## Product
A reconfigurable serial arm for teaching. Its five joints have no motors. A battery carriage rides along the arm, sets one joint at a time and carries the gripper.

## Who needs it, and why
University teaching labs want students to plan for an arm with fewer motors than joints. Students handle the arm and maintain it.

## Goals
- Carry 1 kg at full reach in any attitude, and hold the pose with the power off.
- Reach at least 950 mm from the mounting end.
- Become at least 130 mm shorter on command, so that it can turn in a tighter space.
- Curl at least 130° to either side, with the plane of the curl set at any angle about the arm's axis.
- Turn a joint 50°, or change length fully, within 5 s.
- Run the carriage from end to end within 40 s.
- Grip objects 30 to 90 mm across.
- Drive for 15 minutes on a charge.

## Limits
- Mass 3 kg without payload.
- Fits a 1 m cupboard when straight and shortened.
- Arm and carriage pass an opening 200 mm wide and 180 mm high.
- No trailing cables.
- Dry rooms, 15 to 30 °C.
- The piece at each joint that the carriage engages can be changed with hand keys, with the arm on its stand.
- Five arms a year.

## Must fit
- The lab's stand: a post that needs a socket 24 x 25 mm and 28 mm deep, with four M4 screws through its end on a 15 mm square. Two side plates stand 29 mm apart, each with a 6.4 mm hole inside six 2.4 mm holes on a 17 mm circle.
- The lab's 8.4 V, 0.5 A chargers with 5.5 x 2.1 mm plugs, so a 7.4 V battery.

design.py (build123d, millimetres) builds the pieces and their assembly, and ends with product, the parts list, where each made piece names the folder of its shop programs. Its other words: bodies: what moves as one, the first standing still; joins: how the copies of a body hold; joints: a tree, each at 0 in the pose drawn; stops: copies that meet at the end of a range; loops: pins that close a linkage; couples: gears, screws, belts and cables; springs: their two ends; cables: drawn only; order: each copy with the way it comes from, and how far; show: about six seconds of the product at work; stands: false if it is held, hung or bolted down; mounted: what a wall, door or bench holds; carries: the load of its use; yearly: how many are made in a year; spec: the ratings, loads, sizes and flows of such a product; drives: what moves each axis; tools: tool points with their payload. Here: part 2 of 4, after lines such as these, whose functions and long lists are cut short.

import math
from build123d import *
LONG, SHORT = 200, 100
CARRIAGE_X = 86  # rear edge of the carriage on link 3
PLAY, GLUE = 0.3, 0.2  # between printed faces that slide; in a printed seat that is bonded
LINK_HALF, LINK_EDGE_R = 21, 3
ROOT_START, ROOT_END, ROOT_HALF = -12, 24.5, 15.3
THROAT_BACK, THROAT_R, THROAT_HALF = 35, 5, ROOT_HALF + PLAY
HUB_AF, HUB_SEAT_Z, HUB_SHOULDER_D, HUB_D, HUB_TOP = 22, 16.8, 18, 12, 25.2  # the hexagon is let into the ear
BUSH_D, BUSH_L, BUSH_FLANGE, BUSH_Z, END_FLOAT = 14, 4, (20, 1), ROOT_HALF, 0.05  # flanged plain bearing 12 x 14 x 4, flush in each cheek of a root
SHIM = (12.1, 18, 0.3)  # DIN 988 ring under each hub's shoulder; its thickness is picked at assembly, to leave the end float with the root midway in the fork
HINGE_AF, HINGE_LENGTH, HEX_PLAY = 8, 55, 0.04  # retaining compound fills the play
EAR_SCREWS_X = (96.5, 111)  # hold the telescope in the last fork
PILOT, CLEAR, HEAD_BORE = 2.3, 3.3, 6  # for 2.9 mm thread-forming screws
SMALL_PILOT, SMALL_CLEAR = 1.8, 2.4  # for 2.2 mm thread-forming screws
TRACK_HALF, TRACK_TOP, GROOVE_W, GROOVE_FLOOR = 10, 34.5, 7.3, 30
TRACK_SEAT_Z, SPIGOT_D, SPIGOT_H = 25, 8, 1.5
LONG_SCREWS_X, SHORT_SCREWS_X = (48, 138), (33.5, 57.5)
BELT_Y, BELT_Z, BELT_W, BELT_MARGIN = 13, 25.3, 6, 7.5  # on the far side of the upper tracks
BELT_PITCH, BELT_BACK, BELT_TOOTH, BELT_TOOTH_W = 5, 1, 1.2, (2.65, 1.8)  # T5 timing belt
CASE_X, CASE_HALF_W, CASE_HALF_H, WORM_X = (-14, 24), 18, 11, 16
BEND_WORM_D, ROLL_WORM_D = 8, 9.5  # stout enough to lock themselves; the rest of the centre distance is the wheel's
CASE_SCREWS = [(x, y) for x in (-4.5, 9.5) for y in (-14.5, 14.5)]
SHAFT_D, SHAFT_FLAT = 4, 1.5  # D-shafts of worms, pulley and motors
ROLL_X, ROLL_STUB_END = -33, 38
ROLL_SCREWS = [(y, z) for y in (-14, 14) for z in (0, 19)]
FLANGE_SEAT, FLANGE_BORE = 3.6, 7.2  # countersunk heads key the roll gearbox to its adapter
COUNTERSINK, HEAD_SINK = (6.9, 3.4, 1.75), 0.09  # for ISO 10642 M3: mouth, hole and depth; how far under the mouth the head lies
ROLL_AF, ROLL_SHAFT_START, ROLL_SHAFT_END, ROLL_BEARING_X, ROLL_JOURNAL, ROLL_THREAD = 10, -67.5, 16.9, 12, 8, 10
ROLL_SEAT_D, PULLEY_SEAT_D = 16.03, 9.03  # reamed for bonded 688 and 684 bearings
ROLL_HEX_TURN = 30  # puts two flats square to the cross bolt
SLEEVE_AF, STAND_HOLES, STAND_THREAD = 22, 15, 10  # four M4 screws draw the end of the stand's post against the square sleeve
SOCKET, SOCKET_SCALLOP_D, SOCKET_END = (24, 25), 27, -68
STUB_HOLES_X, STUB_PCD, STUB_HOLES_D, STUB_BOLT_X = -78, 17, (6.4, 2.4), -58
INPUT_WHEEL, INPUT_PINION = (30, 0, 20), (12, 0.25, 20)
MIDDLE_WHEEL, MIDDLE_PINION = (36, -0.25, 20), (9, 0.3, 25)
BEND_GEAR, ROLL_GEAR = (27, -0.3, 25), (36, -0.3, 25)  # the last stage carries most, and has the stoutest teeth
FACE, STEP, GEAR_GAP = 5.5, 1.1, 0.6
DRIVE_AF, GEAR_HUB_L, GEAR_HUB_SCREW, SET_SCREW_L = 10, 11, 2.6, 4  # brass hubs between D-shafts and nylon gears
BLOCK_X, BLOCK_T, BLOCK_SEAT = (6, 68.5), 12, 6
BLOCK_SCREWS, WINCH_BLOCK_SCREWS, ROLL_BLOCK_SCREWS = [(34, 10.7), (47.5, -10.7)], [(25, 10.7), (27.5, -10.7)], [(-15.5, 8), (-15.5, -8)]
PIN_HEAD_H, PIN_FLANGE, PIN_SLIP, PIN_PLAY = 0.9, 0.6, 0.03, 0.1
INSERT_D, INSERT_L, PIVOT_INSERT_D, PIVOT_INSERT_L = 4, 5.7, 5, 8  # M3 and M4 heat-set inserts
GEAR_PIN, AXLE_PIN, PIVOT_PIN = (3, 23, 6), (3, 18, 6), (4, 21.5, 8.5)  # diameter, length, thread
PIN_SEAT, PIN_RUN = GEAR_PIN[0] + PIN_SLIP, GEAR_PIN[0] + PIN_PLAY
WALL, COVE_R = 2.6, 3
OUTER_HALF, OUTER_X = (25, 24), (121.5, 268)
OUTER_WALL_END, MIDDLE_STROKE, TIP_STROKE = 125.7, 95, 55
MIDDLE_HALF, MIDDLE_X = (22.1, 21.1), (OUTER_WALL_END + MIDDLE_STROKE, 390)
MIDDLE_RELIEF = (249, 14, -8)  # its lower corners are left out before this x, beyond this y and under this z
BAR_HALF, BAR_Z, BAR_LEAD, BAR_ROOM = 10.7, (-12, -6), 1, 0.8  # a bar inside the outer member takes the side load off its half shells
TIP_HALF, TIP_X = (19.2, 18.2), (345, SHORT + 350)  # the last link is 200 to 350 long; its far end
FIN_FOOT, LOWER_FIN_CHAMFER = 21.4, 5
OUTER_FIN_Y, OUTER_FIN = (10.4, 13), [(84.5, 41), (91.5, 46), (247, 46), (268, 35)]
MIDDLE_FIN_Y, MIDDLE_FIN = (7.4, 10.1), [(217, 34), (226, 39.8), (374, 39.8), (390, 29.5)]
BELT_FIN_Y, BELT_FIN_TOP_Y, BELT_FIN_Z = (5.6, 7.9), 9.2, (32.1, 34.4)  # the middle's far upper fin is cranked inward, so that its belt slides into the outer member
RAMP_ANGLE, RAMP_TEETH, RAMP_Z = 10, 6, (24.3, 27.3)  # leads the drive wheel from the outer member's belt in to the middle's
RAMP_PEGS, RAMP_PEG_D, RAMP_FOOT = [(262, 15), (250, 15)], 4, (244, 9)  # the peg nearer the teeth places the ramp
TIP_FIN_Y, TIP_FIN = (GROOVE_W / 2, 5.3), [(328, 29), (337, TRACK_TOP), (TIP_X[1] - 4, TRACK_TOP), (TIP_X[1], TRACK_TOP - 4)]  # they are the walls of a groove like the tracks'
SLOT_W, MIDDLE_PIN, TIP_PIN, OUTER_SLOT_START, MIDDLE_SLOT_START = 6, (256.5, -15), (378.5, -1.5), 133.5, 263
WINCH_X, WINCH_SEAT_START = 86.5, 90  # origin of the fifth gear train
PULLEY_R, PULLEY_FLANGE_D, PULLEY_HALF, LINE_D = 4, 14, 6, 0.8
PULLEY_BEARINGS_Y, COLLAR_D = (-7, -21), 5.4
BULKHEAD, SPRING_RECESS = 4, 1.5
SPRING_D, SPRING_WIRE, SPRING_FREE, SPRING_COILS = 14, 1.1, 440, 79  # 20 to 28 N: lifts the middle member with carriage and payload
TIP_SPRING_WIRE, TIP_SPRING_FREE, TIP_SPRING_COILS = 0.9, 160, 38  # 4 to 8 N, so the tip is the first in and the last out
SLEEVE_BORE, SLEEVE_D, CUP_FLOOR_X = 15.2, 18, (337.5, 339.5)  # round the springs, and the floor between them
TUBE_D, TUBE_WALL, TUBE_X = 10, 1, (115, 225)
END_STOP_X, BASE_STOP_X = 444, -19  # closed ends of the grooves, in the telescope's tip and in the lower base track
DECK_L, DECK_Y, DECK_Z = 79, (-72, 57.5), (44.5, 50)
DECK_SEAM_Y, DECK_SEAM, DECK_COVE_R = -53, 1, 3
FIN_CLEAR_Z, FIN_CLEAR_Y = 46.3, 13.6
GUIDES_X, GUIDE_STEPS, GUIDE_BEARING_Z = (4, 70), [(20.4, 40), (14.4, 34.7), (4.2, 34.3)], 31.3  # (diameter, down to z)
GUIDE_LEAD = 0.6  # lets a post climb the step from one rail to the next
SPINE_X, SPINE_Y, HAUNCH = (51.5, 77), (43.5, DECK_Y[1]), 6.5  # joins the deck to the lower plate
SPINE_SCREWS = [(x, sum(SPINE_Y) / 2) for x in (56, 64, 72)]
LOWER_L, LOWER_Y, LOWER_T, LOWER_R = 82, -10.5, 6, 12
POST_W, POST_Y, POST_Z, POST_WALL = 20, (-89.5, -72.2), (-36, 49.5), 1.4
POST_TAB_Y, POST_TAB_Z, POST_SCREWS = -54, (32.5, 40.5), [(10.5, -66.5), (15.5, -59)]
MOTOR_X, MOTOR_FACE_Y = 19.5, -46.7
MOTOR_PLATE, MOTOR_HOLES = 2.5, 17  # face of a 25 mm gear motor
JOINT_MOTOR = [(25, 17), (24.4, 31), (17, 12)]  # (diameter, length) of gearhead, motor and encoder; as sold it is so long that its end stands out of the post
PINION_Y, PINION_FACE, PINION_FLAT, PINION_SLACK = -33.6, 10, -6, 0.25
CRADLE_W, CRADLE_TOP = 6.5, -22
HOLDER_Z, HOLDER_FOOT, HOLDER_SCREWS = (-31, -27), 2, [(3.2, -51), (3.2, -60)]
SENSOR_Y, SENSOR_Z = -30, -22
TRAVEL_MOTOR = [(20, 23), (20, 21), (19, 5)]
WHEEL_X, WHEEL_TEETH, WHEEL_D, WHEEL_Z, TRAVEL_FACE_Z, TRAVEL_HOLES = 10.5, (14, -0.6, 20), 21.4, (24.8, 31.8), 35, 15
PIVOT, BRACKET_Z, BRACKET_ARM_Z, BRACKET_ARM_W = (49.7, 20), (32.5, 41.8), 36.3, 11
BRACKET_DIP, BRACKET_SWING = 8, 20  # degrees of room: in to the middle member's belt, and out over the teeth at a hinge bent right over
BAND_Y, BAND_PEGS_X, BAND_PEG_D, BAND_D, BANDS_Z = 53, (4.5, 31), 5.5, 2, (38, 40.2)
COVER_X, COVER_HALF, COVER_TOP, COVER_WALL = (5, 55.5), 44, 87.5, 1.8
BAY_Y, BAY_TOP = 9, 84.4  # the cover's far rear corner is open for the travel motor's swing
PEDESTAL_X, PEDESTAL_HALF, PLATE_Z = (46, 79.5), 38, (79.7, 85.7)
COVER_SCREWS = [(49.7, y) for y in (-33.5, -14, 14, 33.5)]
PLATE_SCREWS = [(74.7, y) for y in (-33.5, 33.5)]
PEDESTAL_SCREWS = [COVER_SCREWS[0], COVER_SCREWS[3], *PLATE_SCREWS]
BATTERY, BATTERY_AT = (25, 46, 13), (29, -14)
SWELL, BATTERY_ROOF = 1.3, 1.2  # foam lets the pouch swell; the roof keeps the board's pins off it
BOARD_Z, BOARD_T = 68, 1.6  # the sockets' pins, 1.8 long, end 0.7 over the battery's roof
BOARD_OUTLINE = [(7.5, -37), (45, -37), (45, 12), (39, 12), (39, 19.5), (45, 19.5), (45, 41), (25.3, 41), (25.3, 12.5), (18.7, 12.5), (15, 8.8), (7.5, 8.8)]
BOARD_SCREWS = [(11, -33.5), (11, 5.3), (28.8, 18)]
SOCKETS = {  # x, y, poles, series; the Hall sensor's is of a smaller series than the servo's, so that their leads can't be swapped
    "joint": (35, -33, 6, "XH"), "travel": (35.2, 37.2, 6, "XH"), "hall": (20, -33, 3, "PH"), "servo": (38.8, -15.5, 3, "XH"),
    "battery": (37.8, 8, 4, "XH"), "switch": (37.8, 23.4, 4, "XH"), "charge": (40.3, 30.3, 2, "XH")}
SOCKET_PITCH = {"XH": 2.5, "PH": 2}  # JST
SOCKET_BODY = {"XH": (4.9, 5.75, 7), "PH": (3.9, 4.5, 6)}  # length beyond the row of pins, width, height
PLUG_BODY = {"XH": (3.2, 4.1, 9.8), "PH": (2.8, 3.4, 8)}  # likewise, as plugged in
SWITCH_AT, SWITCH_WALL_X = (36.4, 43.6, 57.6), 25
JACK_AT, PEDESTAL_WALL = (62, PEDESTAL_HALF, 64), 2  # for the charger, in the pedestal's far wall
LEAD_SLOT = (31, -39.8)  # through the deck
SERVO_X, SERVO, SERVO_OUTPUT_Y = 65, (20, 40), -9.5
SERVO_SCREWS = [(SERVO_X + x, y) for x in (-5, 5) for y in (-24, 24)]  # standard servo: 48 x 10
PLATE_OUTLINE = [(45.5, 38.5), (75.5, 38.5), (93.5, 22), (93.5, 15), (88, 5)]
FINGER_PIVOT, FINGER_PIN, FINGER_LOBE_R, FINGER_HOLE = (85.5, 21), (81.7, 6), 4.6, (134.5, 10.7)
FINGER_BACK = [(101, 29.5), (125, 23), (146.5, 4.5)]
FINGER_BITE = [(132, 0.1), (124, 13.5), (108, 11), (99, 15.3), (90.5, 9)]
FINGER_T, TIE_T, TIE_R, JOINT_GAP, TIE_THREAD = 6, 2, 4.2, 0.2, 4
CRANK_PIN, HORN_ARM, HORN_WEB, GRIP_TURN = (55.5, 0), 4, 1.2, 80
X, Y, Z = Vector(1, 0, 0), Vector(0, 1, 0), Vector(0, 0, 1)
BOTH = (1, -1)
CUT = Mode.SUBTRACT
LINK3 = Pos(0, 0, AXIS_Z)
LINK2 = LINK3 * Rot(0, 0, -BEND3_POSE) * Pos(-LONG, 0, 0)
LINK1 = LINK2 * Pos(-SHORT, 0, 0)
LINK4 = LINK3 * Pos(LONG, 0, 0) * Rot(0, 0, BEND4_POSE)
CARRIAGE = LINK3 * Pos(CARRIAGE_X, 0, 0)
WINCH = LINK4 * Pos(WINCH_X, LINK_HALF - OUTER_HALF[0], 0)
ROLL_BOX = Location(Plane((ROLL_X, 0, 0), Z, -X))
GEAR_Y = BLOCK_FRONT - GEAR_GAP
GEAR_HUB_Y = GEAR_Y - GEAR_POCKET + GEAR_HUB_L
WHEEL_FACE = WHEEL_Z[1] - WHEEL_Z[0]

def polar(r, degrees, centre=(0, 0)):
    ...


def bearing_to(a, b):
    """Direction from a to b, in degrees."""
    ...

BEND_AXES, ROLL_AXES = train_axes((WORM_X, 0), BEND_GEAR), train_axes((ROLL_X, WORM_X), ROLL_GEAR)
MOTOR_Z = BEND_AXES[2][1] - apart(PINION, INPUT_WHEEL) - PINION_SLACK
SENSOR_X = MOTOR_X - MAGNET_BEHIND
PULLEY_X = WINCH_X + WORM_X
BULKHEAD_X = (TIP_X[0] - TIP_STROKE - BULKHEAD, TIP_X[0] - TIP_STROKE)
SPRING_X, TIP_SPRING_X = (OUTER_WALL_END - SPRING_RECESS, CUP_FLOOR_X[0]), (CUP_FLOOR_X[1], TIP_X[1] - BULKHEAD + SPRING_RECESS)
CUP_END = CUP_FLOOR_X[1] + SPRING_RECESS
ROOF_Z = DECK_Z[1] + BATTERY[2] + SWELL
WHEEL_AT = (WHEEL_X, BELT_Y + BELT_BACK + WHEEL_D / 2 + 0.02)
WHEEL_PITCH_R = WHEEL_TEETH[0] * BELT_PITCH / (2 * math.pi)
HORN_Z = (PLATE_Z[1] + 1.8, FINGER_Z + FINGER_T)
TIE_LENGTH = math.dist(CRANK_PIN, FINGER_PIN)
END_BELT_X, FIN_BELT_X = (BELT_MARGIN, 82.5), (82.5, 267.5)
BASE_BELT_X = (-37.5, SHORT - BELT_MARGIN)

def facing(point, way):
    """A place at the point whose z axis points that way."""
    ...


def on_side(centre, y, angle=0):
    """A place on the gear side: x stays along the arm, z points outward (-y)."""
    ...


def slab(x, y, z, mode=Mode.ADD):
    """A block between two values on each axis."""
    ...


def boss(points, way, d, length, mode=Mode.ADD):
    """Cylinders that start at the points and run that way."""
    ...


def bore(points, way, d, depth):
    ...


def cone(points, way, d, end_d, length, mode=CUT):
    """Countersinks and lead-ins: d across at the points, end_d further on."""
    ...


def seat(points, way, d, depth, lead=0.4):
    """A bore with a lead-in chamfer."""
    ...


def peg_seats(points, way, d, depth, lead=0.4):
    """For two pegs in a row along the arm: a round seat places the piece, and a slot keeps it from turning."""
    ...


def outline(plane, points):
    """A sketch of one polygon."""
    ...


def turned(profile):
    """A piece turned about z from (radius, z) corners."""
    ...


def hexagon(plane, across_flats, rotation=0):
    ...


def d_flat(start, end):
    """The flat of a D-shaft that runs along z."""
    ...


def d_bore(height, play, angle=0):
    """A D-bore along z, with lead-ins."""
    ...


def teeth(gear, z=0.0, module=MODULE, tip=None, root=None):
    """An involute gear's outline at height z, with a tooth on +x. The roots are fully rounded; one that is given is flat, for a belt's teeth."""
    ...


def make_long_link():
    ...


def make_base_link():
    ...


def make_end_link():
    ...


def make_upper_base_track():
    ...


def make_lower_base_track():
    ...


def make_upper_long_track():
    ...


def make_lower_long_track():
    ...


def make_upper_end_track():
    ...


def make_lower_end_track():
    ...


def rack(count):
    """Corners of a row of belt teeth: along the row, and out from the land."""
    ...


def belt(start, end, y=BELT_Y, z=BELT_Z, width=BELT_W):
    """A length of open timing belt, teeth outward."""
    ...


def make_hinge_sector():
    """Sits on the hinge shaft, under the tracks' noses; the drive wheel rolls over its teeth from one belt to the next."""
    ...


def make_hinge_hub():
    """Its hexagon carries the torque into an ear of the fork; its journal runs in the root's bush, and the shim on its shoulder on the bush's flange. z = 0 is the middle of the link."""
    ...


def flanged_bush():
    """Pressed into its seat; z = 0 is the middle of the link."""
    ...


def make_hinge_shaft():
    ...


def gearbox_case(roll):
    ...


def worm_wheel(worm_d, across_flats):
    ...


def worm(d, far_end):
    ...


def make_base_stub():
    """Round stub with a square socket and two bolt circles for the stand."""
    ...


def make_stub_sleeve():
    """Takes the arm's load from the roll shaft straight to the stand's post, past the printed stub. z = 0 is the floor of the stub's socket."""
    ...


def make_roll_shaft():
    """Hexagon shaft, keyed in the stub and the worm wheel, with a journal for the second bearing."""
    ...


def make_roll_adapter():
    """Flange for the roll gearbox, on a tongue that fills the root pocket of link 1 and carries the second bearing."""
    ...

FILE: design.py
# ---------------------------------------------------------------- telescope
def sleeve(half, x, radius, hollow):
    """A rounded box along x, hollow over the given span."""
    with BuildPart() as part:
        with BuildSketch(Plane.YZ.offset(x[0])):
            RectangleRounded(2 * half[0], 2 * half[1], radius)
        extrude(amount=x[1] - x[0])
        with BuildSketch(Plane.YZ.offset(hollow[0])):
            RectangleRounded(2 * (half[0] - WALL), 2 * (half[1] - WALL), radius - WALL)
        extrude(amount=hollow[1] - hollow[0], mode=CUT)
    return part.part


def fins(crest, ys, half, x):
    """Two fins above and two below, which carry the track on; their tails reach back over the member before."""
    foot = half[1] - WALL
    tail = [(x[0], foot), *([(x[0], FIN_FOOT)] if FIN_FOOT - foot > 0.1 else []), (crest[0][0], FIN_FOOT), *crest[:2]]
    lower_nose = [(x[1] - LOWER_FIN_CHAMFER, crest[2][1]), (x[1], crest[2][1] - LOWER_FIN_CHAMFER)]
    for sy in BOTH:
        for sz, nose in ((1, crest[2:]), (-1, lower_nose)):
            side = [*tail, *nose, (x[1], foot)]
            extrude(outline(Plane.XZ.offset(-sy * ys[0]), [(u, sz * v) for u, v in side]), ys[1] - ys[0], dir=sy * Y)


def coves(x, y, z, r, mode=Mode.ADD):
    """Blends the fins into the shoulders, or rounds the inner edges to clear such blends. The belts run past the fourth corner, which stays sharp."""
    with BuildSketch(Plane.YZ.offset(x[0])) as sketch:
        for sy, sz in ((-1, 1), (-1, -1), (1, -1)):
            with Locations((sy * (y + r / 2), sz * (z + r / 2))):
                Rectangle(r, r)
            with Locations((sy * (y + r), sz * (z + r))):
                Circle(r, mode=CUT)
    extrude(sketch.sketch, x[1] - x[0], dir=X, mode=mode)


def side_slots(start, end, z):
    with BuildSketch(Plane.XZ) as sketch:
        with Locations(((start + end) / 2, z)):
            SlotCenterToCenter(end - start - 0.4, SLOT_W)
    return sketch.sketch


def spring_sleeve(start, end, bore_end):
    """Keeps the spring from buckling beyond its guide tube."""
    boss([(start, 0, PULLEY_R)], X, SLEEVE_D, end - start)
    seat([(start, 0, PULLEY_R)], X, SLEEVE_BORE, bore_end - start, lead=0.6)


def guide_bar():
    """Runs between two ribs in the middle member, and on through its bulkhead as the telescope closes."""
    with BuildPart() as part:
        slab((OUTER_WALL_END, OUTER_X[1]), (-BAR_HALF, BAR_HALF), BAR_Z)
        chamfer(part.faces().sort_by(Axis.X)[-1].edges(), BAR_LEAD)
    return part.part


def make_telescope_outer():
    """Root in the last fork, with the winch; two half shells and the guide bar run on from it."""
    start, side = SHORT - THROAT_BACK + 0.1, OUTER_HALF[0]
    fin_start = OUTER_FIN[0][0]
    with BuildPart() as part:
        with BuildSketch(Plane.XZ):
            with Locations((start, 0)):
                RectangleRounded(OUTER_WALL_END - start, 2 * ROOT_HALF, THROAT_R, align=(Align.MIN, Align.CENTER))
        extrude(amount=LINK_HALF, both=True)
        slab((WINCH_SEAT_START, OUTER_WALL_END), (-side, side), (-ROOT_HALF, ROOT_HALF))
        add(sleeve(OUTER_HALF, OUTER_X, 5, (OUTER_WALL_END, OUTER_X[1])))
        fins(OUTER_FIN, OUTER_FIN_Y, OUTER_HALF, OUTER_X)
        inner, outer = OUTER_FIN_Y
        for s in BOTH:
            slab(OUTER_X, (-inner, inner), (s * LINK_HALF, s * OUTER_HALF[1]), CUT)
            bore([(x, 0, s * ROOT_HALF) for x in EAR_SCREWS_X], -s * Z, PILOT, ROOT_HALF)
            for sy in BOTH:
                leads = ([(fin_start, outer - 1.2), (fin_start, outer), (OUTER_FIN[1][0], outer)], [(fin_start, inner), (fin_start, inner + 0.4), (fin_start + 16, inner)])
                for lead in leads[s == sy == 1:]:  # the belt's fin keeps its outer face
                    extrude(outline(Plane.XY.offset(s * FIN_FOOT), [(x, sy * y) for x, y in lead]), 30, dir=s * Z, mode=CUT)
        lead = [(fin_start, outer - 1.2), (fin_start, outer), (OUTER_FIN[1][0], outer)]
        extrude(outline(Plane.XY.offset(TRACK_TOP), lead), 30, dir=Z, mode=CUT)
        coves(OUTER_X, outer, OUTER_HALF[1], COVE_R)
        coves((OUTER_WALL_END, OUTER_X[1]), inner, OUTER_HALF[1] - WALL, COVE_R, CUT)
        extrude(side_slots(OUTER_SLOT_START, *MIDDLE_PIN), side, both=True, mode=CUT)
        add(guide_bar())
        peg_seats([(x, side, z) for x, z in RAMP_PEGS], -Y, RAMP_PEG_D + GLUE, WALL)
        room = PULLEY_FLANGE_D / 2 + 0.7
        bore([(PULLEY_X, PULLEY_BEARINGS_Y[0], 0)], Y, 2 * room, 40)
        roof = [polar(r, a, (PULLEY_X, 0)) for r, a in ((room, 135), (1.3 * room, 180), (room, 225))]  # prints without support
        extrude(outline(Plane.XZ.offset(-PULLEY_BEARINGS_Y[0]), roof), 40, dir=Y, mode=CUT)
        bore([(PULLEY_X, -side, 0)], Y, 7.4, 20)
        seat([(PULLEY_X, PULLEY_BEARINGS_Y[0], 0)], -Y, PULLEY_SEAT_D, 4)
        bore([(PULLEY_X, -side, 0)], Y, 12, 2)
        seat([(PULLEY_X, 2 - side, 0)], Y, PULLEY_SEAT_D, 4)
        bore([(PULLEY_X, 0, PULLEY_R)], X, 4, 20)
        seat([(SPRING_X[0], 0, PULLEY_R)], -X, TUBE_D + 0.1, SPRING_X[0] - TUBE_X[0])
        bore([(SPRING_X[0], 0, PULLEY_R)], X, SPRING_D + 0.8, SPRING_RECESS)
        bore([(WINCH_X + x, -side, z) for x, z in WINCH_BLOCK_SCREWS], Y, PILOT, 9)
    return part.part


def make_rack_ramp():
    """A shelf on the outer member's far corner. Its teeth go on from the belt there, and slant in under the middle member's belt."""
    side, front, (start, bottom) = OUTER_HALF[0], OUTER_X[1], RAMP_FOOT
    shelf, back = (FIN_FOOT, RAMP_Z[0]), BELT_FIN_Y[1] + PLAY
    row = [polar(v, 90 - RAMP_ANGLE, polar(u, -RAMP_ANGLE, (FIN_BELT_X[1], BELT_Y + BELT_BACK))) for u, v in rack(RAMP_TEETH)]
    end = row[-1][0]
    with BuildPart() as part:
        foot = [(side, bottom), (side + WALL, bottom), (side + WALL, shelf[1] - WALL), (side, shelf[1])]
        extrude(outline(Plane.YZ.offset(start), foot), front + 6 - start, dir=X)
        extrude(outline(Plane.XY.offset(shelf[0]), [(front, back), (end, back), (end, BELT_Y), (front + 6, side), (front, side)]), shelf[1] - shelf[0], dir=Z)
        slab((front, front + 6), (MIDDLE_HALF[0] + 2 * PLAY, side), (bottom, shelf[0]))
        extrude(outline(Plane.XY.offset(RAMP_Z[0]), [(front, back), (front, row[0][1]), *row, (end, back)]), RAMP_Z[1] - RAMP_Z[0], dir=Z)
        boss([(x, side, z) for x, z in RAMP_PEGS], -Y, RAMP_PEG_D, WALL - 0.5)
    return part.part


def make_telescope_middle():
    """Open above and below from its bulkhead on, for the tip's rails."""
    (half_w, half_h), (inner, outer) = MIDDLE_HALF, MIDDLE_FIN_Y
    relief_end, relief_y, relief_z = MIDDLE_RELIEF
    cranked, foot, top = (OUTER_X[1] - 10, MIDDLE_X[1]), half_h - WALL, MIDDLE_FIN[1][1]
    with BuildPart() as part:
        add(sleeve(MIDDLE_HALF, MIDDLE_X, 4.5, MIDDLE_X))
        chamfer(part.faces().sort_by(Axis.X)[0].outer_wire().edges(), 0.6)
        fins(MIDDLE_FIN, MIDDLE_FIN_Y, MIDDLE_HALF, (MIDDLE_X[0] + 1, MIDDLE_X[1]))
        coves((MIDDLE_X[0] + 1, MIDDLE_X[1]), outer, half_h, COVE_R)
        slab(BULKHEAD_X, (1 - half_w, half_w - 1), (WALL - 0.5 - half_h, half_h - WALL + 0.5))
        extrude(side_slots(MIDDLE_SLOT_START, *TIP_PIN), half_w, both=True, mode=CUT)
        slab(BULKHEAD_X, (WALL - half_w, half_w - WALL), (-10, 10))
        slab(BULKHEAD_X, (-BAR_HALF - BAR_ROOM, BAR_HALF + BAR_ROOM), (BAR_Z[0] - BAR_ROOM, BAR_Z[1] + BAR_ROOM), CUT)
        for s in BOTH:
            slab((BULKHEAD_X[1], MIDDLE_X[1]), (-inner, inner), (s * foot, s * half_h), CUT)
            slab((MIDDLE_X[0], relief_end), (s * relief_y, s * half_w), (-half_h, relief_z), CUT)
            slab((relief_end, MIDDLE_PIN[0] + 4.5), (s * 11, s * (half_w - 1.5)), (1.5 - half_h, MIDDLE_PIN[1] + 4.5))
            slab((MIDDLE_X[0], OUTER_X[1]), (s * (BAR_HALF + PLAY), s * relief_y), (-foot, BAR_Z[1]))
            bore([(MIDDLE_PIN[0], s * half_w, MIDDLE_PIN[1])], -s * Y, PILOT, 12)
        band = [(cranked[0] - 10, foot), (cranked[0] - 10, BELT_FIN_Z[1]), (MIDDLE_X[1] - 8, BELT_FIN_Z[1]), MIDDLE_FIN[-1], (MIDDLE_X[1], foot)]
        extrude(outline(Plane.XZ.offset(-BELT_FIN_Y[0]), band), inner - BELT_FIN_Y[0], dir=Y)
        slab(cranked, (BELT_FIN_Y[1], outer), (half_h, BELT_FIN_Z[0]), CUT)
        slab(cranked, (BELT_FIN_TOP_Y, outer), (BELT_FIN_Z[0], top), CUT)
        spring_sleeve(MIDDLE_X[0], CUP_END, CUP_FLOOR_X[0])
        bore([(CUP_END, 0, PULLEY_R)], -X, SPRING_D + 0.8, SPRING_RECESS)
        boss([(CUP_FLOOR_X[1], 0, PULLEY_R)], X, TUBE_D, MIDDLE_X[1] - CUP_FLOOR_X[1])  # guides the tip's spring
        bore([(CUP_FLOOR_X[0], 0, PULLEY_R)], X, 4, MIDDLE_X[1] - CUP_FLOOR_X[0])  # for the line
    return part.part


def make_telescope_tip():
    """Its fins are joined to two grooved rails; the guide rollers run in them, up to their closed ends."""
    (half_w, half_h), (inner, outer) = TIP_HALF, TIP_FIN_Y
    start, root = TIP_FIN[0][0], TIP_X[0] + 1
    with BuildPart() as part:
        add(sleeve(TIP_HALF, TIP_X, 4, (TIP_X[0], TIP_X[1] - BULKHEAD)))
        chamfer(part.faces().sort_by(Axis.X)[0].outer_wire().edges(), 0.6)
        coves((root, TIP_X[1]), outer, half_h, MIDDLE_FIN_Y[0] - outer)
        for s in BOTH:
            rail = [(root, half_h), (root, FIN_FOOT), (start, FIN_FOOT), *TIP_FIN, (TIP_X[1], half_h)]
            extrude(outline(Plane.XZ, [(x, s * z) for x, z in rail]), outer, both=True)
            groove = [(start, inner + 0.7), (TIP_FIN[1][0], inner), (END_STOP_X, inner)]
            extrude(outline(Plane.XY.offset(s * GROOVE_FLOOR), groove + [(x, -y) for x, y in groove[::-1]]), 5, dir=s * Z, mode=CUT)
            slab((TIP_PIN[0] - 5.5, TIP_X[1] - 1), (s * 9.5, s * (half_w - 1)), (TIP_PIN[1] - 3.5, TIP_PIN[1] + 3.5))
            bore([(TIP_PIN[0], s * half_w, TIP_PIN[1])], -s * Y, PILOT, 10.2)
        spring_sleeve(CUP_END + TIP_STROKE + 0.5, TIP_X[1] - BULKHEAD, TIP_SPRING_X[1])
        bore([(TIP_SPRING_X[1], 0, PULLEY_R)], X, 2, BULKHEAD)  # the line is knotted outside
    return part.part


def make_pulley():
    core, rim, w = PULLEY_R - LINE_D / 2, PULLEY_FLANGE_D / 2, 2 * PULLEY_HALF
    hub = -PULLEY_BEARINGS_Y[0] + PULLEY_HALF
    with BuildPart() as part:
        add(turned([(0, 0), (rim, 0), (rim, 2), (core, 2), (core, w - 2), (rim, w - 2), (rim, w), (COLLAR_D / 2, w), (COLLAR_D / 2, hub), (0, hub)]))
        d_bore(hub, GLUE / 2)
        bore([(core + 0.9, 0, 0)], Z, 1.5, 2)  # the line is knotted behind this hole
    return part.part


PULLEY_SHAFT_Z = (-PULLEY_HALF, -PULLEY_BEARINGS_Y[0], OUTER_HALF[0] - 2, OUTER_HALF[0] - LINK_HALF - GEAR_HUB_Y, OUTER_HALF[0] + BLOCK_T + GEAR_GAP + FACE)


def make_pulley_shaft():
    """Pulley seat, bearing seats, collar, gear seat."""
    start, flat_end, collar, gear, end = PULLEY_SHAFT_Z
    r, big = SHAFT_D / 2, COLLAR_D / 2
    with BuildPart() as part:
        add(turned([(0, start), (r - 0.3, start), (r, start + 0.3), (r, collar), (big, collar), (big, gear), (r, gear), (r, end - 0.3), (r - 0.3, end), (0, end)]))
        d_flat(start, flat_end)
        d_flat(gear, end)
    return part.part


def tube(d, wall, length):
    return turned([(d / 2 - wall, 0), (d / 2, 0), (d / 2, length), (d / 2 - wall, length)])


def make_spring_guide():
    return tube(TUBE_D, TUBE_WALL, TUBE_X[1] - TUBE_X[0])


def make_telescope_spring():
    return tube(SPRING_D, SPRING_WIRE, SPRING_X[1] - SPRING_X[0])


def make_tip_spring():
    return tube(SPRING_D, TIP_SPRING_WIRE, TIP_SPRING_X[1] - TIP_SPRING_X[0])


# ---------------------------------------------------------------- carriage
def guide_posts(s, length):
    """Stepped posts that slide on the track and run between the telescope's fins; s = 1 hangs from the deck, -1 stands on the lower plate."""
    with BuildPart() as part:
        for (d, z), lead in zip(GUIDE_STEPS, (GUIDE_LEAD, GUIDE_LEAD, 0)):
            boss([(x, 0, s * (z + lead)) for x in GUIDES_X], s * Z, d, FIN_CLEAR_Z - z - lead)
            if lead:
                cone([(x, 0, s * z) for x in GUIDES_X], s * Z, d - 2 * lead, d, lead, Mode.ADD)
        slab((0, length), (-20, 20), (-FIN_CLEAR_Z, FIN_CLEAR_Z), Mode.INTERSECT)
    return part.part


def peg_head(point, way):
    """Keeps the rubber rings on their peg."""
    cone([point], way, BAND_PEG_D, BAND_PEG_D + 2.4, 1.3, Mode.ADD)
    boss([Vector(point) + 1.3 * way], way, BAND_PEG_D + 2.4, 0.8)


def motor_swing(angle):
    """Where the travel motor stands when its bracket has swung out."""
    return polar(math.dist(PIVOT, WHEEL_AT), bearing_to(PIVOT, WHEEL_AT) - angle, PIVOT)


def make_deck():
    under, top = DECK_Z
    with BuildPart() as part:
        slab((0, DECK_L), DECK_Y, DECK_Z)
        fillet(part.edges().filter_by(Axis.Z).group_by(Axis.X)[-1], 2)
        slab((0, DECK_L), (-FIN_CLEAR_Y, FIN_CLEAR_Y), (under, FIN_CLEAR_Z), CUT)
        slab(SPINE_X, SPINE_Y, (-FIN_CLEAR_Z - 1.5, top))
        slab((SPINE_SCREWS[0][0], SPINE_X[1]), (SPINE_Y[0] - HAUNCH, SPINE_Y[0]), (under - HAUNCH, under))
        slab((0, POST_W + DECK_COVE_R), (DECK_Y[0], POST_TAB_Y), (under - DECK_COVE_R, under))
        bore([(POST_W + DECK_COVE_R, DECK_Y[0], under - DECK_COVE_R)], Y, 2 * DECK_COVE_R, POST_TAB_Y - DECK_Y[0])
        slab((0, POST_W), (DECK_Y[0], POST_TAB_Y), (POST_TAB_Z[1], under))
        slab((0, DECK_L), (DECK_SEAM_Y - DECK_SEAM / 2, DECK_SEAM_Y + DECK_SEAM / 2), (top - DECK_SEAM / 2, top), CUT)
        peg_end = BANDS_Z[0] - BAND_D / 2 - 0.2
        boss([(BAND_PEGS_X[0], BAND_Y, under)], -Z, BAND_PEG_D, under - peg_end)
        boss([(BAND_PEGS_X[0], BAND_Y, under)], -Z, BAND_PEG_D + 1.5, under - BANDS_Z[1] - BAND_D / 2 - 0.2)
        peg_head((BAND_PEGS_X[0], BAND_Y, peg_end), -Z)
        add(guide_posts(1, DECK_L))
        with BuildSketch(Plane.XY.offset(top)):
            with BuildLine(mode=Mode.PRIVATE) as swing:
                ThreePointArc(*[motor_swing(angle) for angle in (-BRACKET_DIP, 0, BRACKET_SWING - 0.4)])
            SlotArc(swing.edge(), TRAVEL_MOTOR[0][0] + 2 * PLAY)
            with Locations(LEAD_SLOT):
                SlotOverall(14, 4)
        extrude(amount=GUIDE_STEPS[0][1] - top, mode=CUT)
        slab((0, WHEEL_X), (FIN_CLEAR_Y, motor_swing(BRACKET_SWING)[1] + 2), DECK_Z, CUT)
        bore([(x, 0, top) for x in GUIDES_X], -Z, PIN_SEAT, 20)
        bore([(x, 0, top) for x in GUIDES_X], -Z, INSERT_D, INSERT_L)
        bore([(*PIVOT, top)], -Z, PIVOT_PIN[0] + PIN_SLIP, top - under)
        bore([(x, y, top) for x, y in PEDESTAL_SCREWS], -Z, CLEAR, top - under)
        bore([(x, y, POST_TAB_Z[1]) for x, y in POST_SCREWS], Z, PILOT, 8.6)
        bore([(x, y, -FIN_CLEAR_Z - 1.5) for x, y in SPINE_SCREWS], Z, PILOT, 11)
    return part.part


def make_lower_plate():
    z = (-FIN_CLEAR_Z - LOWER_T, -FIN_CLEAR_Z)
    with BuildPart() as part:
        with BuildSketch(Plane.XY.offset(z[0])) as plan:
            Polygon((0, LOWER_Y), (LOWER_L, LOWER_Y), (LOWER_L, SPINE_Y[1] + 1.5), (SPINE_X[0] - 4, SPINE_Y[1] + 1.5), (0, -LOWER_Y + 2), align=None)
            fillet(plan.vertices().group_by(Axis.X)[-1].sort_by(Axis.Y)[0], LOWER_R)
        extrude(amount=LOWER_T)
        add(guide_posts(-1, LOWER_L))
        slab((SPINE_X[0] - 0.1, SPINE_X[1] + 0.1), (SPINE_Y[0] - 0.1, SPINE_Y[1] + 0.1), (z[1] - 1.5, z[1]), CUT)
        bore([(x, 0, z[0]) for x in GUIDES_X], Z, PIN_SEAT, 20)
        bore([(x, 0, INSERT_L - DECK_Z[1]) for x in GUIDES_X], -Z, INSERT_D, 10)
        bore([(x, y, z[0]) for x, y in SPINE_SCREWS], Z, CLEAR, LOWER_T)
    return part.part


def make_motor_post():
    """Hollow post that carries the joint motor at its foot and its leads inside."""
    front, back = POST_Y
    plate = (MOTOR_FACE_Y, MOTOR_FACE_Y + MOTOR_PLATE)
    holes = [(MOTOR_X, plate[1], MOTOR_Z + s * MOTOR_HOLES / 2) for s in BOTH]
    with BuildPart() as part:
        slab((0, POST_W), POST_Y, POST_Z)
        slab((0, POST_W), (back, POST_TAB_Y), POST_TAB_Z)
        slab((0, CRADLE_W), (back, plate[1]), (POST_Z[0], CRADLE_TOP))
        slab((0, MOTOR_X), plate, (POST_Z[0], CRADLE_TOP))
        boss([(MOTOR_X, plate[0], MOTOR_Z)], Y, JOINT_MOTOR[0][0] + 1, MOTOR_PLATE)
        slab((POST_WALL, POST_W - POST_WALL), (front + POST_WALL, back - 3.5), POST_Z, CUT)
        bore([(MOTOR_X, plate[0], MOTOR_Z)], -Y, JOINT_MOTOR[0][0] + 0.6, plate[0] - front)
        slab((MOTOR_X + 5, 2 * MOTOR_X), plate, (MOTOR_Z - 15, MOTOR_Z + 15), CUT)
        with BuildSketch(Plane.XZ.offset(-plate[1])):
            with Locations((MOTOR_X + 10, MOTOR_Z)):
                SlotCenterToCenter(20, 7.2)
        extrude(amount=MOTOR_PLATE, mode=CUT)
        bore(holes, -Y, 3.4, MOTOR_PLATE)
        cone(holes, -Y, *COUNTERSINK)
        slab((3, POST_W - 3), (back - 4, back), (POST_TAB_Z[0] - 7, POST_TAB_Z[0] - 1), CUT)
        slab((POST_W - 9, POST_W - POST_WALL), (front, front + POST_WALL), (MOTOR_Z, MOTOR_Z + 15), CUT)  # for the ribbon to the encoder
        bore([(x, y, POST_TAB_Z[0]) for x, y in POST_SCREWS], Z, CLEAR, POST_TAB_Z[1] - POST_TAB_Z[0])
        bore([(x, y, POST_Z[0]) for x, y in HOLDER_SCREWS], Z, SMALL_PILOT, 6)
    return part.part


def make_sensor_holder():
    """Carries the Hall sensor under the gear blocks."""
    wall, foot = MOTOR_FACE_Y + MOTOR_PLATE + 0.1, POST_Z[0] - HOLDER_FOOT
    plan = [(CRADLE_W, -26), (-4, -26), (-7.5, -30), (-7.5, -35), (0, wall), (CRADLE_W, wall)]
    with BuildPart() as part:
        extrude(outline(Plane.XY.offset(HOLDER_Z[0]), plan), HOLDER_Z[1] - HOLDER_Z[0], dir=Z)
        slab((0, CRADLE_W), (wall, wall + 3), (foot, HOLDER_Z[0]))
        slab((0, CRADLE_W), (HOLDER_SCREWS[1][1] - 3.5, wall), (foot, POST_Z[0]))
        slab((SENSOR_X - 3.4, SENSOR_X + 3.4), (SENSOR_Y - 2.6, SENSOR_Y + 2.9), (HOLDER_Z[1], SENSOR_Z))
        slab((SENSOR_X - 2.2, SENSOR_X + 2.2), (SENSOR_Y - 1.7, SENSOR_Y + 1.7), (SENSOR_Z - 1.5, SENSOR_Z), CUT)
        bore([(SENSOR_X, SENSOR_Y, HOLDER_Z[0])], Z, 2.6, 10)
        bore([(x, y, foot) for x, y in HOLDER_SCREWS], Z, SMALL_CLEAR, HOLDER_FOOT)
    return part.part


TRAVEL_SCREWS = [(WHEEL_AT[0] + s * TRAVEL_HOLES / 2, WHEEL_AT[1], BRACKET_Z[0]) for s in BOTH]


def slot_between(plane, a, b, width):
    with BuildSketch(plane) as sketch:
        SlotCenterPoint(((a[0] + b[0]) / 2, (a[1] + b[1]) / 2), b, width)
    return sketch.sketch


def make_motor_bracket():
    """Swings about its pivot; rubber rings on its tail press the drive wheel into the belt. Its arms pass over the track in a bend."""
    low, high = BRACKET_Z
    tail, motor_d = (BAND_PEGS_X[1], BAND_Y), TRAVEL_MOTOR[0][0]
    foot = polar(13, bearing_to(tail, PIVOT), tail)
    ring_seat, peg_top = BANDS_Z[0] - BAND_D / 2 - 0.2, BANDS_Z[1] + BAND_D / 2 + 0.2
    with BuildPart() as part:
        boss([(*WHEEL_AT, low)], Z, motor_d + 4, high - low)
        for dip in (0, BRACKET_DIP):  # flats that pass the telescope's fins
            with Locations(Pos(*WHEEL_AT, low) * Rot(0, 0, -dip) * Pos(0, -motor_d / 2, 0)):
                Box(2 * motor_d, motor_d, high - low, align=(Align.CENTER, Align.MAX, Align.MIN), mode=CUT)
        slab((WHEEL_X - motor_d, WHEEL_X + 4), (0, DECK_Y[1]), (TRAVEL_FACE_Z, high), CUT)
        for end in (WHEEL_AT, foot):
            extrude(slot_between(Plane.XY.offset(BRACKET_ARM_Z), end, PIVOT, BRACKET_ARM_W), high - BRACKET_ARM_Z)
        extrude(slot_between(Plane.XY.offset(low), foot, tail, BRACKET_ARM_W - 1), ring_seat - low)
        boss([(*PIVOT, high)], Z, BRACKET_ARM_W, DECK_Z[0] - JOINT_GAP - high)
        boss([(*tail, low)], Z, BAND_PEG_D, peg_top - low)
        peg_head((*tail, peg_top), Z)
        bore([(*WHEEL_AT, TRAVEL_FACE_Z)], Z, motor_d + 0.4, 10)
        bore([(*WHEEL_AT, low)], Z, 7.2, 5)
        bore([(*PIVOT, low)], Z, PIVOT_PIN[0] + PIN_PLAY, 15)
        bore(TRAVEL_SCREWS, Z, 2.9, 3)
        cone(TRAVEL_SCREWS, Z, 5.8, 2.9, 1.45)
    return part.part


def make_drive_wheel():
    with BuildPart() as part:
        extrude(teeth(WHEEL_TEETH, module=BELT_PITCH / math.pi, tip=WHEEL_D / 2, root=WHEEL_D / 2 - BELT_TOOTH - 0.4), WHEEL_FACE, dir=Z)
        extrude(hexagon(Plane.XY, DRIVE_AF + GLUE), WHEEL_FACE, mode=CUT)
        bore([(0, 0, WHEEL_FACE / 2)], Y, 3.2, WHEEL_D)  # for the hub's set screw
    return part.part

def rubber_ring():
    """An O-ring, stretched between two pegs."""
    length, r = BAND_PEGS_X[1] - BAND_PEGS_X[0], (BAND_PEG_D + BAND_D) / 2
    with BuildPart() as part:
        with BuildLine() as path:
            Line((0, r), (length, r))
            ThreePointArc((length, r), (length + r, 0), (length, -r))
            Line((length, -r), (0, -r))
            ThreePointArc((0, -r), (-r, 0), (0, r))
        with BuildSketch(Plane((0, r, 0), z_dir=X)):
            Circle(BAND_D / 2)
        sweep(path=path.line)
    return part.part


def make_pedestal():
    """Stand for the gripper, with the bay for battery, switch and board behind it."""
    low, top = DECK_Z[1], PLATE_Z[0]
    bay_x = [BATTERY_AT[0] + s * (BATTERY[0] / 2 + 0.3) for s in (-1, 1)]
    bay_y = [BATTERY_AT[1] + s * (BATTERY[1] / 2 + 0.3) for s in (-1, 1)]
    with BuildPart() as part:
        slab(PEDESTAL_X, (-PEDESTAL_HALF, PEDESTAL_HALF), (low, top))
        fillet(part.edges().filter_by(Axis.Z).group_by(Axis.X)[-1], 3.5)
        slab((53.5, 76.5), (-29, 29), (low, top), CUT)
        slab((53.5, 70.5), (PEDESTAL_WALL - PEDESTAL_HALF, PEDESTAL_HALF - PEDESTAL_WALL), (low, top), CUT)
        slab((58, 68), (-PEDESTAL_HALF, PEDESTAL_WALL - PEDESTAL_HALF), (low, low + 5), CUT)
        bore([JACK_AT], -Y, 8.3, PEDESTAL_WALL)
        for s in BOTH:
            slab((PEDESTAL_X[0], 53.5), (s * 20, s * 28), (top - 14, top), CUT)  # for the leads of servo and jack
        slab((BOARD_SCREWS[0][0] + 2, bay_x[0]), (BOARD_SCREWS[0][1], BOARD_SCREWS[1][1]), (low, ROOF_Z))
        slab((bay_x[1], PEDESTAL_X[0]), (-30, 4), (low, ROOF_Z))
        slab((BOARD_SCREWS[0][0] + 2, PEDESTAL_X[0]), bay_y, (ROOF_Z, ROOF_Z + BATTERY_ROOF))
        slab((BOARD_SCREWS[2][0] - 3, BOARD_SCREWS[2][0] + 3), (bay_y[1], BOARD_SCREWS[2][1]), (low, ROOF_Z + BATTERY_ROOF))
        slab((BOARD_SCREWS[2][0], PEDESTAL_X[0]), (19, 21), (low, low + 4))
        slab((SWITCH_WALL_X, PEDESTAL_X[0] + 3), (SWITCH_AT[1] - 1.8, SWITCH_AT[1]), (low, BOARD_Z))
        slab((SWITCH_WALL_X, SWITCH_AT[0] - 9.6), (BOARD_SCREWS[2][1], SWITCH_AT[1]), (low, ROOF_Z))
        slab((PEDESTAL_X[0], PEDESTAL_X[0] + 3), (PEDESTAL_HALF, SWITCH_AT[1]), (low, BOARD_Z))
        slab((SWITCH_AT[0] - 9.6, SWITCH_AT[0] + 9.6), (40, 45), (SWITCH_AT[2] - 6.45, SWITCH_AT[2] + 6.45), CUT)
        boss([(x, y, low) for x, y in BOARD_SCREWS], Z, 6, BOARD_Z - low)
        bore([(x, y, BOARD_Z) for x, y in BOARD_SCREWS], -Z, SMALL_PILOT, 7)
        bore([(x, y, top) for x, y in COVER_SCREWS + PLATE_SCREWS], -Z, PILOT, 11.5)
        boss([(*PIVOT, low)], Z, 2 * PIVOT_INSERT_D, PIVOT_INSERT_L + 4)
        bore([(*PIVOT, low)], Z, PIVOT_INSERT_D, PIVOT_INSERT_L)
        cone([(*PIVOT, low + PIVOT_INSERT_L)], Z, PIVOT_INSERT_D, 0, PIVOT_INSERT_D / 2)
        bore([(x, y, low) for x, y in PEDESTAL_SCREWS], Z, PILOT, 10)
    return part.part


def make_cover():
    low, inner = DECK_Z[1], COVER_HALF - COVER_WALL
    with BuildPart() as part:
        slab(COVER_X, (-COVER_HALF, COVER_HALF), (low, COVER_TOP))
        chamfer(part.edges().filter_by(Axis.X).group_by(Axis.Z)[-1], 1.2)
        slab((COVER_X[0] + COVER_WALL, COVER_X[1]), (-inner, inner), (low, PLATE_Z[1]), CUT)
        slab((49, COVER_X[1]), (-7.3, 7.3), (PLATE_Z[1], COVER_TOP), CUT)
        slab((COVER_X[0] + COVER_WALL, 18), (-COVER_HALF, -inner), (low, low + 9), CUT)
        slab((COVER_X[0], SWITCH_WALL_X), (BAY_Y, COVER_HALF), (low, BAY_TOP), CUT)
        slab((SWITCH_WALL_X, PEDESTAL_X[0] + 3.4), (inner, COVER_HALF), (low, BOARD_Z + 0.4), CUT)  # over the switch
        slab((19, 22), (-inner, BATTERY_AT[1] - BATTERY[1] / 2 - 0.3), (low, low + BATTERY[2]))  # shuts the battery in
        bore([(x, y, COVER_TOP) for x, y in COVER_SCREWS], -Z, CLEAR, COVER_WALL)
    return part.part


def make_controller_board():
    with BuildPart() as part:
        with BuildSketch() as plan:
            add(outline(Plane.XY, BOARD_OUTLINE))
            fillet(plan.vertices(), 1)
            with Locations(*BOARD_SCREWS):
                Circle(1.35, mode=CUT)
        extrude(amount=BOARD_T, dir=Z)
    return part.part


# ---------------------------------------------------------------- gripper
def make_gripper_plate():
    with BuildPart() as part:
        with BuildSketch():
            add(outline(Plane.XY, PLATE_OUTLINE + [(x, -y) for x, y in PLATE_OUTLINE[::-1]]))
            with Locations((SERVO_X, 0)):
                Rectangle(SERVO[0] + 0.5, SERVO[1] + 0.5, mode=CUT)  # standard servo pocket
                Rectangle(3.4, 55, mode=CUT)
            with Locations(*COVER_SCREWS, *PLATE_SCREWS):
                Circle(CLEAR / 2, mode=CUT)
            with Locations(*SERVO_SCREWS, *[(FINGER_PIVOT[0], s * FINGER_PIVOT[1]) for s in BOTH]):
                Circle(1.5, mode=CUT)
        extrude(amount=PLATE_Z[1] - PLATE_Z[0], dir=Z)
    return part.part


def make_finger():
    heel, back = FINGER_PIN[0] - FINGER_LOBE_R, FINGER_BACK[0][1]
    lobe_end, tip = polar(FINGER_LOBE_R, -40, FINGER_PIN), (FINGER_BACK[2][0] - 3, FINGER_BITE[0][1])
    with BuildPart() as part:
        with BuildSketch():
            with BuildLine():
                Line((heel, FINGER_PIN[1]), (heel, back - 8))
                RadiusArc((heel, back - 8), (heel + 8, back), 8)
                Line((heel + 8, back), FINGER_BACK[0])
                ThreePointArc(*FINGER_BACK)
                RadiusArc(FINGER_BACK[2], tip, 3.2)
                Line(tip, FINGER_BITE[0])
                ThreePointArc(*FINGER_BITE[:3])
                ThreePointArc(*FINGER_BITE[2:])
                Line(FINGER_BITE[4], lobe_end)
                RadiusArc(lobe_end, (heel, FINGER_PIN[1]), FINGER_LOBE_R)
            make_face()
            with Locations(FINGER_PIVOT, FINGER_HOLE):
                Circle(PIN_RUN / 2, mode=CUT)
            with Locations(FINGER_PIN):
                Circle(INSERT_D / 2, mode=CUT)
        extrude(amount=FINGER_T, dir=Z)
    return part.part


def make_finger_tie():
    with BuildPart() as part:
        with BuildSketch():
            with Locations((TIE_LENGTH / 2, 0)):
                SlotCenterToCenter(TIE_LENGTH, 2 * TIE_R)
            with Locations((0, 0), (TIE_LENGTH, 0)):
                Circle(2.1, mode=CUT)
        extrude(amount=TIE_T)
    return part.part


# ---------------------------------------------------------------- bought units and standard parts
def gearmotor(lengths, holes, thread):
    """Case: the face is z = 0, the body lies below it."""
    with BuildPart() as part:
        z = 0
        for d, length in lengths:
            boss([(0, 0, z)], -Z, d, length)
            z -= length
        boss([(0, 0, 0)], Z, 7, 2)
        bore([(0, 0, 2)], -Z, SHAFT_D + 0.06, 12)
        bore([(s * holes / 2, 0, 0) for s in BOTH], -Z, thread, 5)
    return part.part


def motor_shaft(flat_from, length):
    with BuildPart() as part:
        boss([(0, 0, -10)], Z, SHAFT_D, 10 + length)
        d_flat(flat_from, length)
    return part.part


def servo_case():
    tabs = PLATE_Z[0]
    with BuildPart() as part:
        slab((SERVO_X - SERVO[0] / 2, SERVO_X + SERVO[0] / 2), (-SERVO[1] / 2, SERVO[1] / 2), (tabs - 29, PLATE_Z[1]))
        slab((SERVO_X - 9, SERVO_X + 9), (-27.5, 27.5), (tabs - 2.5, tabs))
        boss([(SERVO_X, SERVO_OUTPUT_Y, PLATE_Z[1])], Z, 18, 1.5)
        bore([(x, y, tabs) for x, y in SERVO_SCREWS], -Z, 4, 2.5)
        bore([(SERVO_X, SERVO_OUTPUT_Y, PLATE_Z[1] + 1.5)], -Z, 6.06, 8)
    return part.part


def servo_horn():
    centre, (low, top) = (SERVO_X, SERVO_OUTPUT_Y), HORN_Z
    with BuildPart() as part:
        boss([(*centre, low)], Z, 12, top - low)
        extrude(slot_between(Plane.XY.offset(top), centre, CRANK_PIN, 9), -HORN_ARM)
        bore([(*centre, low)], Z, 6.04, top - low - HORN_WEB)  # 25-tooth spline
        bore([(*centre, low)], Z, 3.2, top - low)
        bore([(*CRANK_PIN, top)], -Z, 3, HORN_ARM)
    return part.part


def brick(size):
    with BuildPart() as part:
        Box(*size, align=(Align.CENTER, Align.CENTER, Align.MIN))
    return part.part


def plug(poles, series):
    """A keyed socket with its plug in it."""
    with BuildPart() as part:
        for beyond, width, height in (SOCKET_BODY[series], PLUG_BODY[series]):
            add(brick(((poles - 1) * SOCKET_PITCH[series] + beyond, width, height)))
    return part.part


def rocker_switch():
    with BuildPart() as part:
        add(brick((21, 15, 2)))
        slab((-9.5, 9.5), (-6.35, 6.35), (-11, 0))
        slab((-3.9, 3.9), (-2.4, 2.4), (-17.1, -11))
        extrude(outline(Plane.XZ, [(-8.3, 2), (8.3, 2), (8.3, 5.1), (-8.3, 3.1)]), 5, both=True)
    return part.part


def charge_jack():
    """DC jack 5.5 x 2.1 for a panel; z = 0 is the face under its flange."""
    return turned([(0, -13), (3.25, -13), (3.25, -8), (4, -8), (4, 0), (5, 0), (5, 2), (2.85, 2), (2.85, -7), (1, -7), (1, 1), (0, 1)])


def jack_nut():
    with BuildPart() as part:
        extrude(hexagon(Plane.XY, 10), 2)
        bore([(0, 0, 0)], Z, 8, 2)
    return part.part


def round_head(d, length, head_d, head_h, point=0.0):
    """Pan and button heads; point: the length of a thread-forming tip."""
    tip = [(0.1 * d, -length), (d / 2, point - length)] if point else [(0.38 * d, -length), (d / 2, 0.12 * d - length)]
    return turned([(0, -length), *tip, (d / 2, 0), (head_d / 2, 0), (head_d / 2, 0.5 * head_h), (0.32 * head_d, head_h), (0, head_h)])


def shoulder_screw(shoulder):
    """Button head, 4 mm shoulder, M3 thread."""
    with BuildPart() as part:
        add(round_head(3, shoulder + TIE_THREAD, 7.6, 2.2))
        boss([(0, 0, 0)], -Z, 4, shoulder)
        extrude(hexagon(Plane.XY.offset(2.2), 2.5), -1.4, mode=CUT)
    return part.part


def set_screw(d, length):
    """ISO 4026."""
    with BuildPart() as part:
        add(turned([(0, -length), (0.38 * d, -length), (d / 2, 0.12 * d - length), (d / 2, 0), (0, 0)]))
        extrude(hexagon(Plane.XY, d / 2), -0.39 * length, mode=CUT)
    return part.part


def tapping(d, length):
    return round_head(d, length, round(1.9 * d, 1), 0.83 * d, 0.8 * d)


def socket_cap(d, length, head_d):
    with BuildPart() as part:
        add(turned([(0, -length), (d / 2, -length), (d / 2, 0), (head_d / 2, 0), (head_d / 2, d), (0, d)]))
        extrude(hexagon(Plane.XY.offset(d), 0.8 * d), -0.55 * d, mode=CUT)
    return part.part


def countersunk(d, length):
    """ISO 10642."""
    with BuildPart() as part:
        add(turned([(0, -length), (d / 2, -length), (d / 2, -0.62 * d), (1.12 * d, 0), (0, 0)]))
        extrude(hexagon(Plane.XY, 0.65 * d), -0.44 * d, mode=CUT)
    return part.part


def lock_nut(d, across_flats, height):
    with BuildPart() as part:
        extrude(hexagon(Plane.XY, across_flats), 0.62 * height)
        boss([(0, 0, 0)], Z, 0.94 * across_flats, height)
        bore([(0, 0, 0)], Z, d, height)
    return part.part


def ring(inside, outside, height):
    return tube(outside, (outside - inside) / 2, height)


def insert(d, length):
    """Heat-set insert; z = 0 is its outer face."""
    return turned([(d / 2, 0), (d / 2 + 0.5, 0), (d / 2 + 0.5, -length), (d / 2, -length)])


def bearing(inside, outside, width):
    """Inner and outer ring."""
    split = inside + (outside - inside) * 0.325
    return ring(inside, split, width), ring(split + 0.06, outside, width)


# ---------------------------------------------------------------- places
def meshed(centre, gear, angle, other_centre, other):
    """The angle of a gear that meshes with one that stands at the given angle."""
    toward = bearing_to(centre, other_centre)
    return toward + 180 - 180 / other[0] - (angle - toward) * gear[0] / other[0]


def train_angles(axes, gear):
    middle = meshed(axes[0], gear, 0, axes[1], MIDDLE_PINION)
    return 0, middle, meshed(axes[1], MIDDLE_WHEEL, middle, axes[2], INPUT_PINION)


LINKS, BENDS = (LINK1, LINK2, LINK3, LINK4), (LINK2, LINK3, LINK4)
FORKS = (LINK2, LINK2 * Pos(LONG, 0, 0), LINK3 * Pos(LONG, 0, 0))
TRAINS = [(LINK1, ROLL_AXES, ROLL_GEAR, ROLL_BLOCK_SCREWS), *[(at, BEND_AXES, BEND_GEAR, BLOCK_SCREWS) for at in BENDS], (WINCH, BEND_AXES, BEND_GEAR, WINCH_BLOCK_SCREWS)]
TRACK_SCREWS = (SHORT_SCREWS_X, LONG_SCREWS_X, LONG_SCREWS_X, SHORT_SCREWS_X)
UPRIGHT, FLIPPED = Location(), Rot(180, 0, 0)
SIDES = (UPRIGHT, FLIPPED)
GUIDES = [CARRIAGE * side * Pos(x, 0, GUIDE_BEARING_Z) for side in SIDES for x in GUIDES_X]
MOTOR_AT = CARRIAGE * Pos(MOTOR_X, MOTOR_FACE_Y, MOTOR_Z) * Rot(-90, 0, 0)
WHEEL_ANGLE = -90 - math.degrees((CARRIAGE_X + WHEEL_X - BELT_MARGIN) % BELT_PITCH / WHEEL_PITCH_R)
TRAVEL_AT = CARRIAGE * Pos(*WHEEL_AT, TRAVEL_FACE_Z) * FLIPPED
WHEEL = TRAVEL_AT * Rot(0, 0, -WHEEL_ANGLE) * Pos(0, 0, TRAVEL_FACE_Z - WHEEL_Z[1])
MOTOR_PINION = MOTOR_AT * Pos(0, 0, PINION_Y - PINION_FACE - MOTOR_FACE_Y)
FLATS = (0, 180, 180, 180, 180)  # where each train's set screw stands: up at the roll, down elsewhere
GEAR_HUBS = [at * on_side(axes[0], GEAR_HUB_Y, flat) for (at, axes, _, _), flat in zip(TRAINS, FLATS)]
PULLEY_BEARINGS = [LINK4 * on_side((PULLEY_X, 0), y) for y in (PULLEY_BEARINGS_Y[0], -PULLEY_SHAFT_Z[2] + 4)]
FAR_PIN, NEAR_PIN = FINGER_PIN, (FINGER_PIN[0], -FINGER_PIN[1])


def gear_places(k):
    """Gear k of each train: 0 on the worm shaft, 1 the middle gear, 2 the input gear."""
    return [at * on_side(axes[k], GEAR_Y, train_angles(axes, gear)[k]) for at, axes, gear, _ in TRAINS]


def copies(piece, places):
    return [place * piece for place in places]


def screws(piece, frames, points, way):
    """Screws whose heads look that way, at the points of each frame."""
    return [frame * facing(p, way) * piece for frame in frames for p in points]


def plugs(poles, series):
    return copies(plug(poles, series), [CARRIAGE * Pos(x, y, BOARD_Z + BOARD_T) for x, y, *kind in SOCKETS.values() if kind == [poles, series]])


if __name__ == "__main__":
    longest_screw, long_screw, short_screw, small_screw = tapping(2.9, 16), tapping(2.9, 13), tapping(2.9, 9.5), tapping(2.2, 6.5)
    roll_rings, guide_rings, pulley_rings = bearing(8, 16, 5), bearing(3, 7, 3), bearing(4, 9, 4)
    link_sides = [at * side for at in LINKS for side in SIDES]
    fork_sides = [at * side for at in FORKS for side in SIDES]
    output_gears = gear_places(0)
    assembly = Compound(children=[
        LINK1 * make_base_stub(),  # Base stub-1
        LINK1 * Location(Plane.YZ.offset(SOCKET_END)) * Rot(0, 0, 90) * make_stub_sleeve(),  # Stub sleeve-1
        LINK1 * make_roll_shaft(),  # Roll shaft-1
        LINK1 * facing((STUB_BOLT_X, -SLEEVE_AF / 2, 0), -Y) * socket_cap(4, 30, 7),  # Stub bolt-1
        LINK1 * on_side((STUB_BOLT_X, 0), SLEEVE_AF / 2) * FLIPPED * lock_nut(4, 7, 5),  # Stub nut-1
        LINK1 * ROLL_BOX * gearbox_case(True),  # Roll gearbox-1
        LINK1 * Location(Plane.YZ.offset(ROLL_X)) * Rot(0, 0, ROLL_HEX_TURN) * worm_wheel(ROLL_WORM_D, ROLL_AF),  # Roll worm wheel-1
        LINK1 * on_side(ROLL_AXES[0], 0) * worm(ROLL_WORM_D, ROLL_STUB_END),  # Roll worm-1
        LINK1 * make_roll_adapter(),  # Roll adapter-1
        *screws(countersunk(3, 8), [LINK1], [(ROLL_X + CASE_HALF_H + FLANGE_SEAT - HEAD_SINK, y, z) for y, z in ROLL_SCREWS], X),  # Flange screw
        *screws(insert(3, 4), link_sides[:2], [(x, y, CASE_HALF_H) for x, y in CASE_SCREWS], Z),  # Insert
        LINK1 * facing((ROLL_BEARING_X, 0, 0), X) * roll_rings[0],  # Roll bearing inner-1
        LINK1 * facing((ROLL_BEARING_X, 0, 0), X) * roll_rings[1],  # Roll bearing outer-1
        LINK1 * facing((ROLL_BEARING_X + 5, 0, 0), X) * ring(4.3, 9, 0.8),  # Shaft washer-1
        LINK1 * facing((ROLL_BEARING_X + 5.8, 0, 0), X) * socket_cap(4, 8, 7),  # Shaft screw-1
        LINK1 * make_base_link(),  # Base link-1
        *copies(make_long_link(), (LINK2, LINK3)),  # Long link
        LINK4 * make_end_link(),  # End link-1
        *copies(gearbox_case(False), BENDS),  # Bend gearbox
        *copies(worm_wheel(BEND_WORM_D, HINGE_AF), FORKS),  # Bend worm wheel
        *copies(worm(BEND_WORM_D, CASE_HALF_W), [at * on_side(BEND_AXES[0], 0, FLATS[1]) for at in BENDS]),  # Bend worm
        *screws(countersunk(3, 8), link_sides, [(x, y, ROOT_HALF - HEAD_SINK) for x, y in CASE_SCREWS], Z),  # Case screw
        *copies(flanged_bush(), link_sides[2:]),  # Hinge bush
        *copies(make_hinge_hub(), fork_sides),  # Hinge hub
        *copies(ring(*SHIM), [side * Pos(0, 0, BUSH_Z + END_FLOAT) for side in fork_sides]),  # Hinge shim
        *copies(make_hinge_shaft(), FORKS),  # Hinge shaft
        *copies(make_hinge_sector(), [at * Pos(0, 0, HUB_TOP) for at in FORKS]),  # Hinge sector
        LINK1 * make_upper_base_track(),  # Upper base track-1
        LINK1 * FLIPPED * make_lower_base_track(),  # Lower base track-1
        *copies(make_upper_long_track(), (LINK2, LINK3)),  # Upper long track
        *copies(make_lower_long_track(), (LINK2 * FLIPPED, LINK3 * FLIPPED)),  # Lower long track
        LINK4 * make_upper_end_track(),  # Upper end track-1
        LINK4 * FLIPPED * make_lower_end_track(),  # Lower end track-1
        *copies(long_screw, [at * side * Pos(x, 0, TRACK_SEAT_Z) for at, xs in zip(LINKS, TRACK_SCREWS) for side in SIDES for x in xs]),  # Track screw
        LINK1 * belt(*BASE_BELT_X),  # Base belt-1
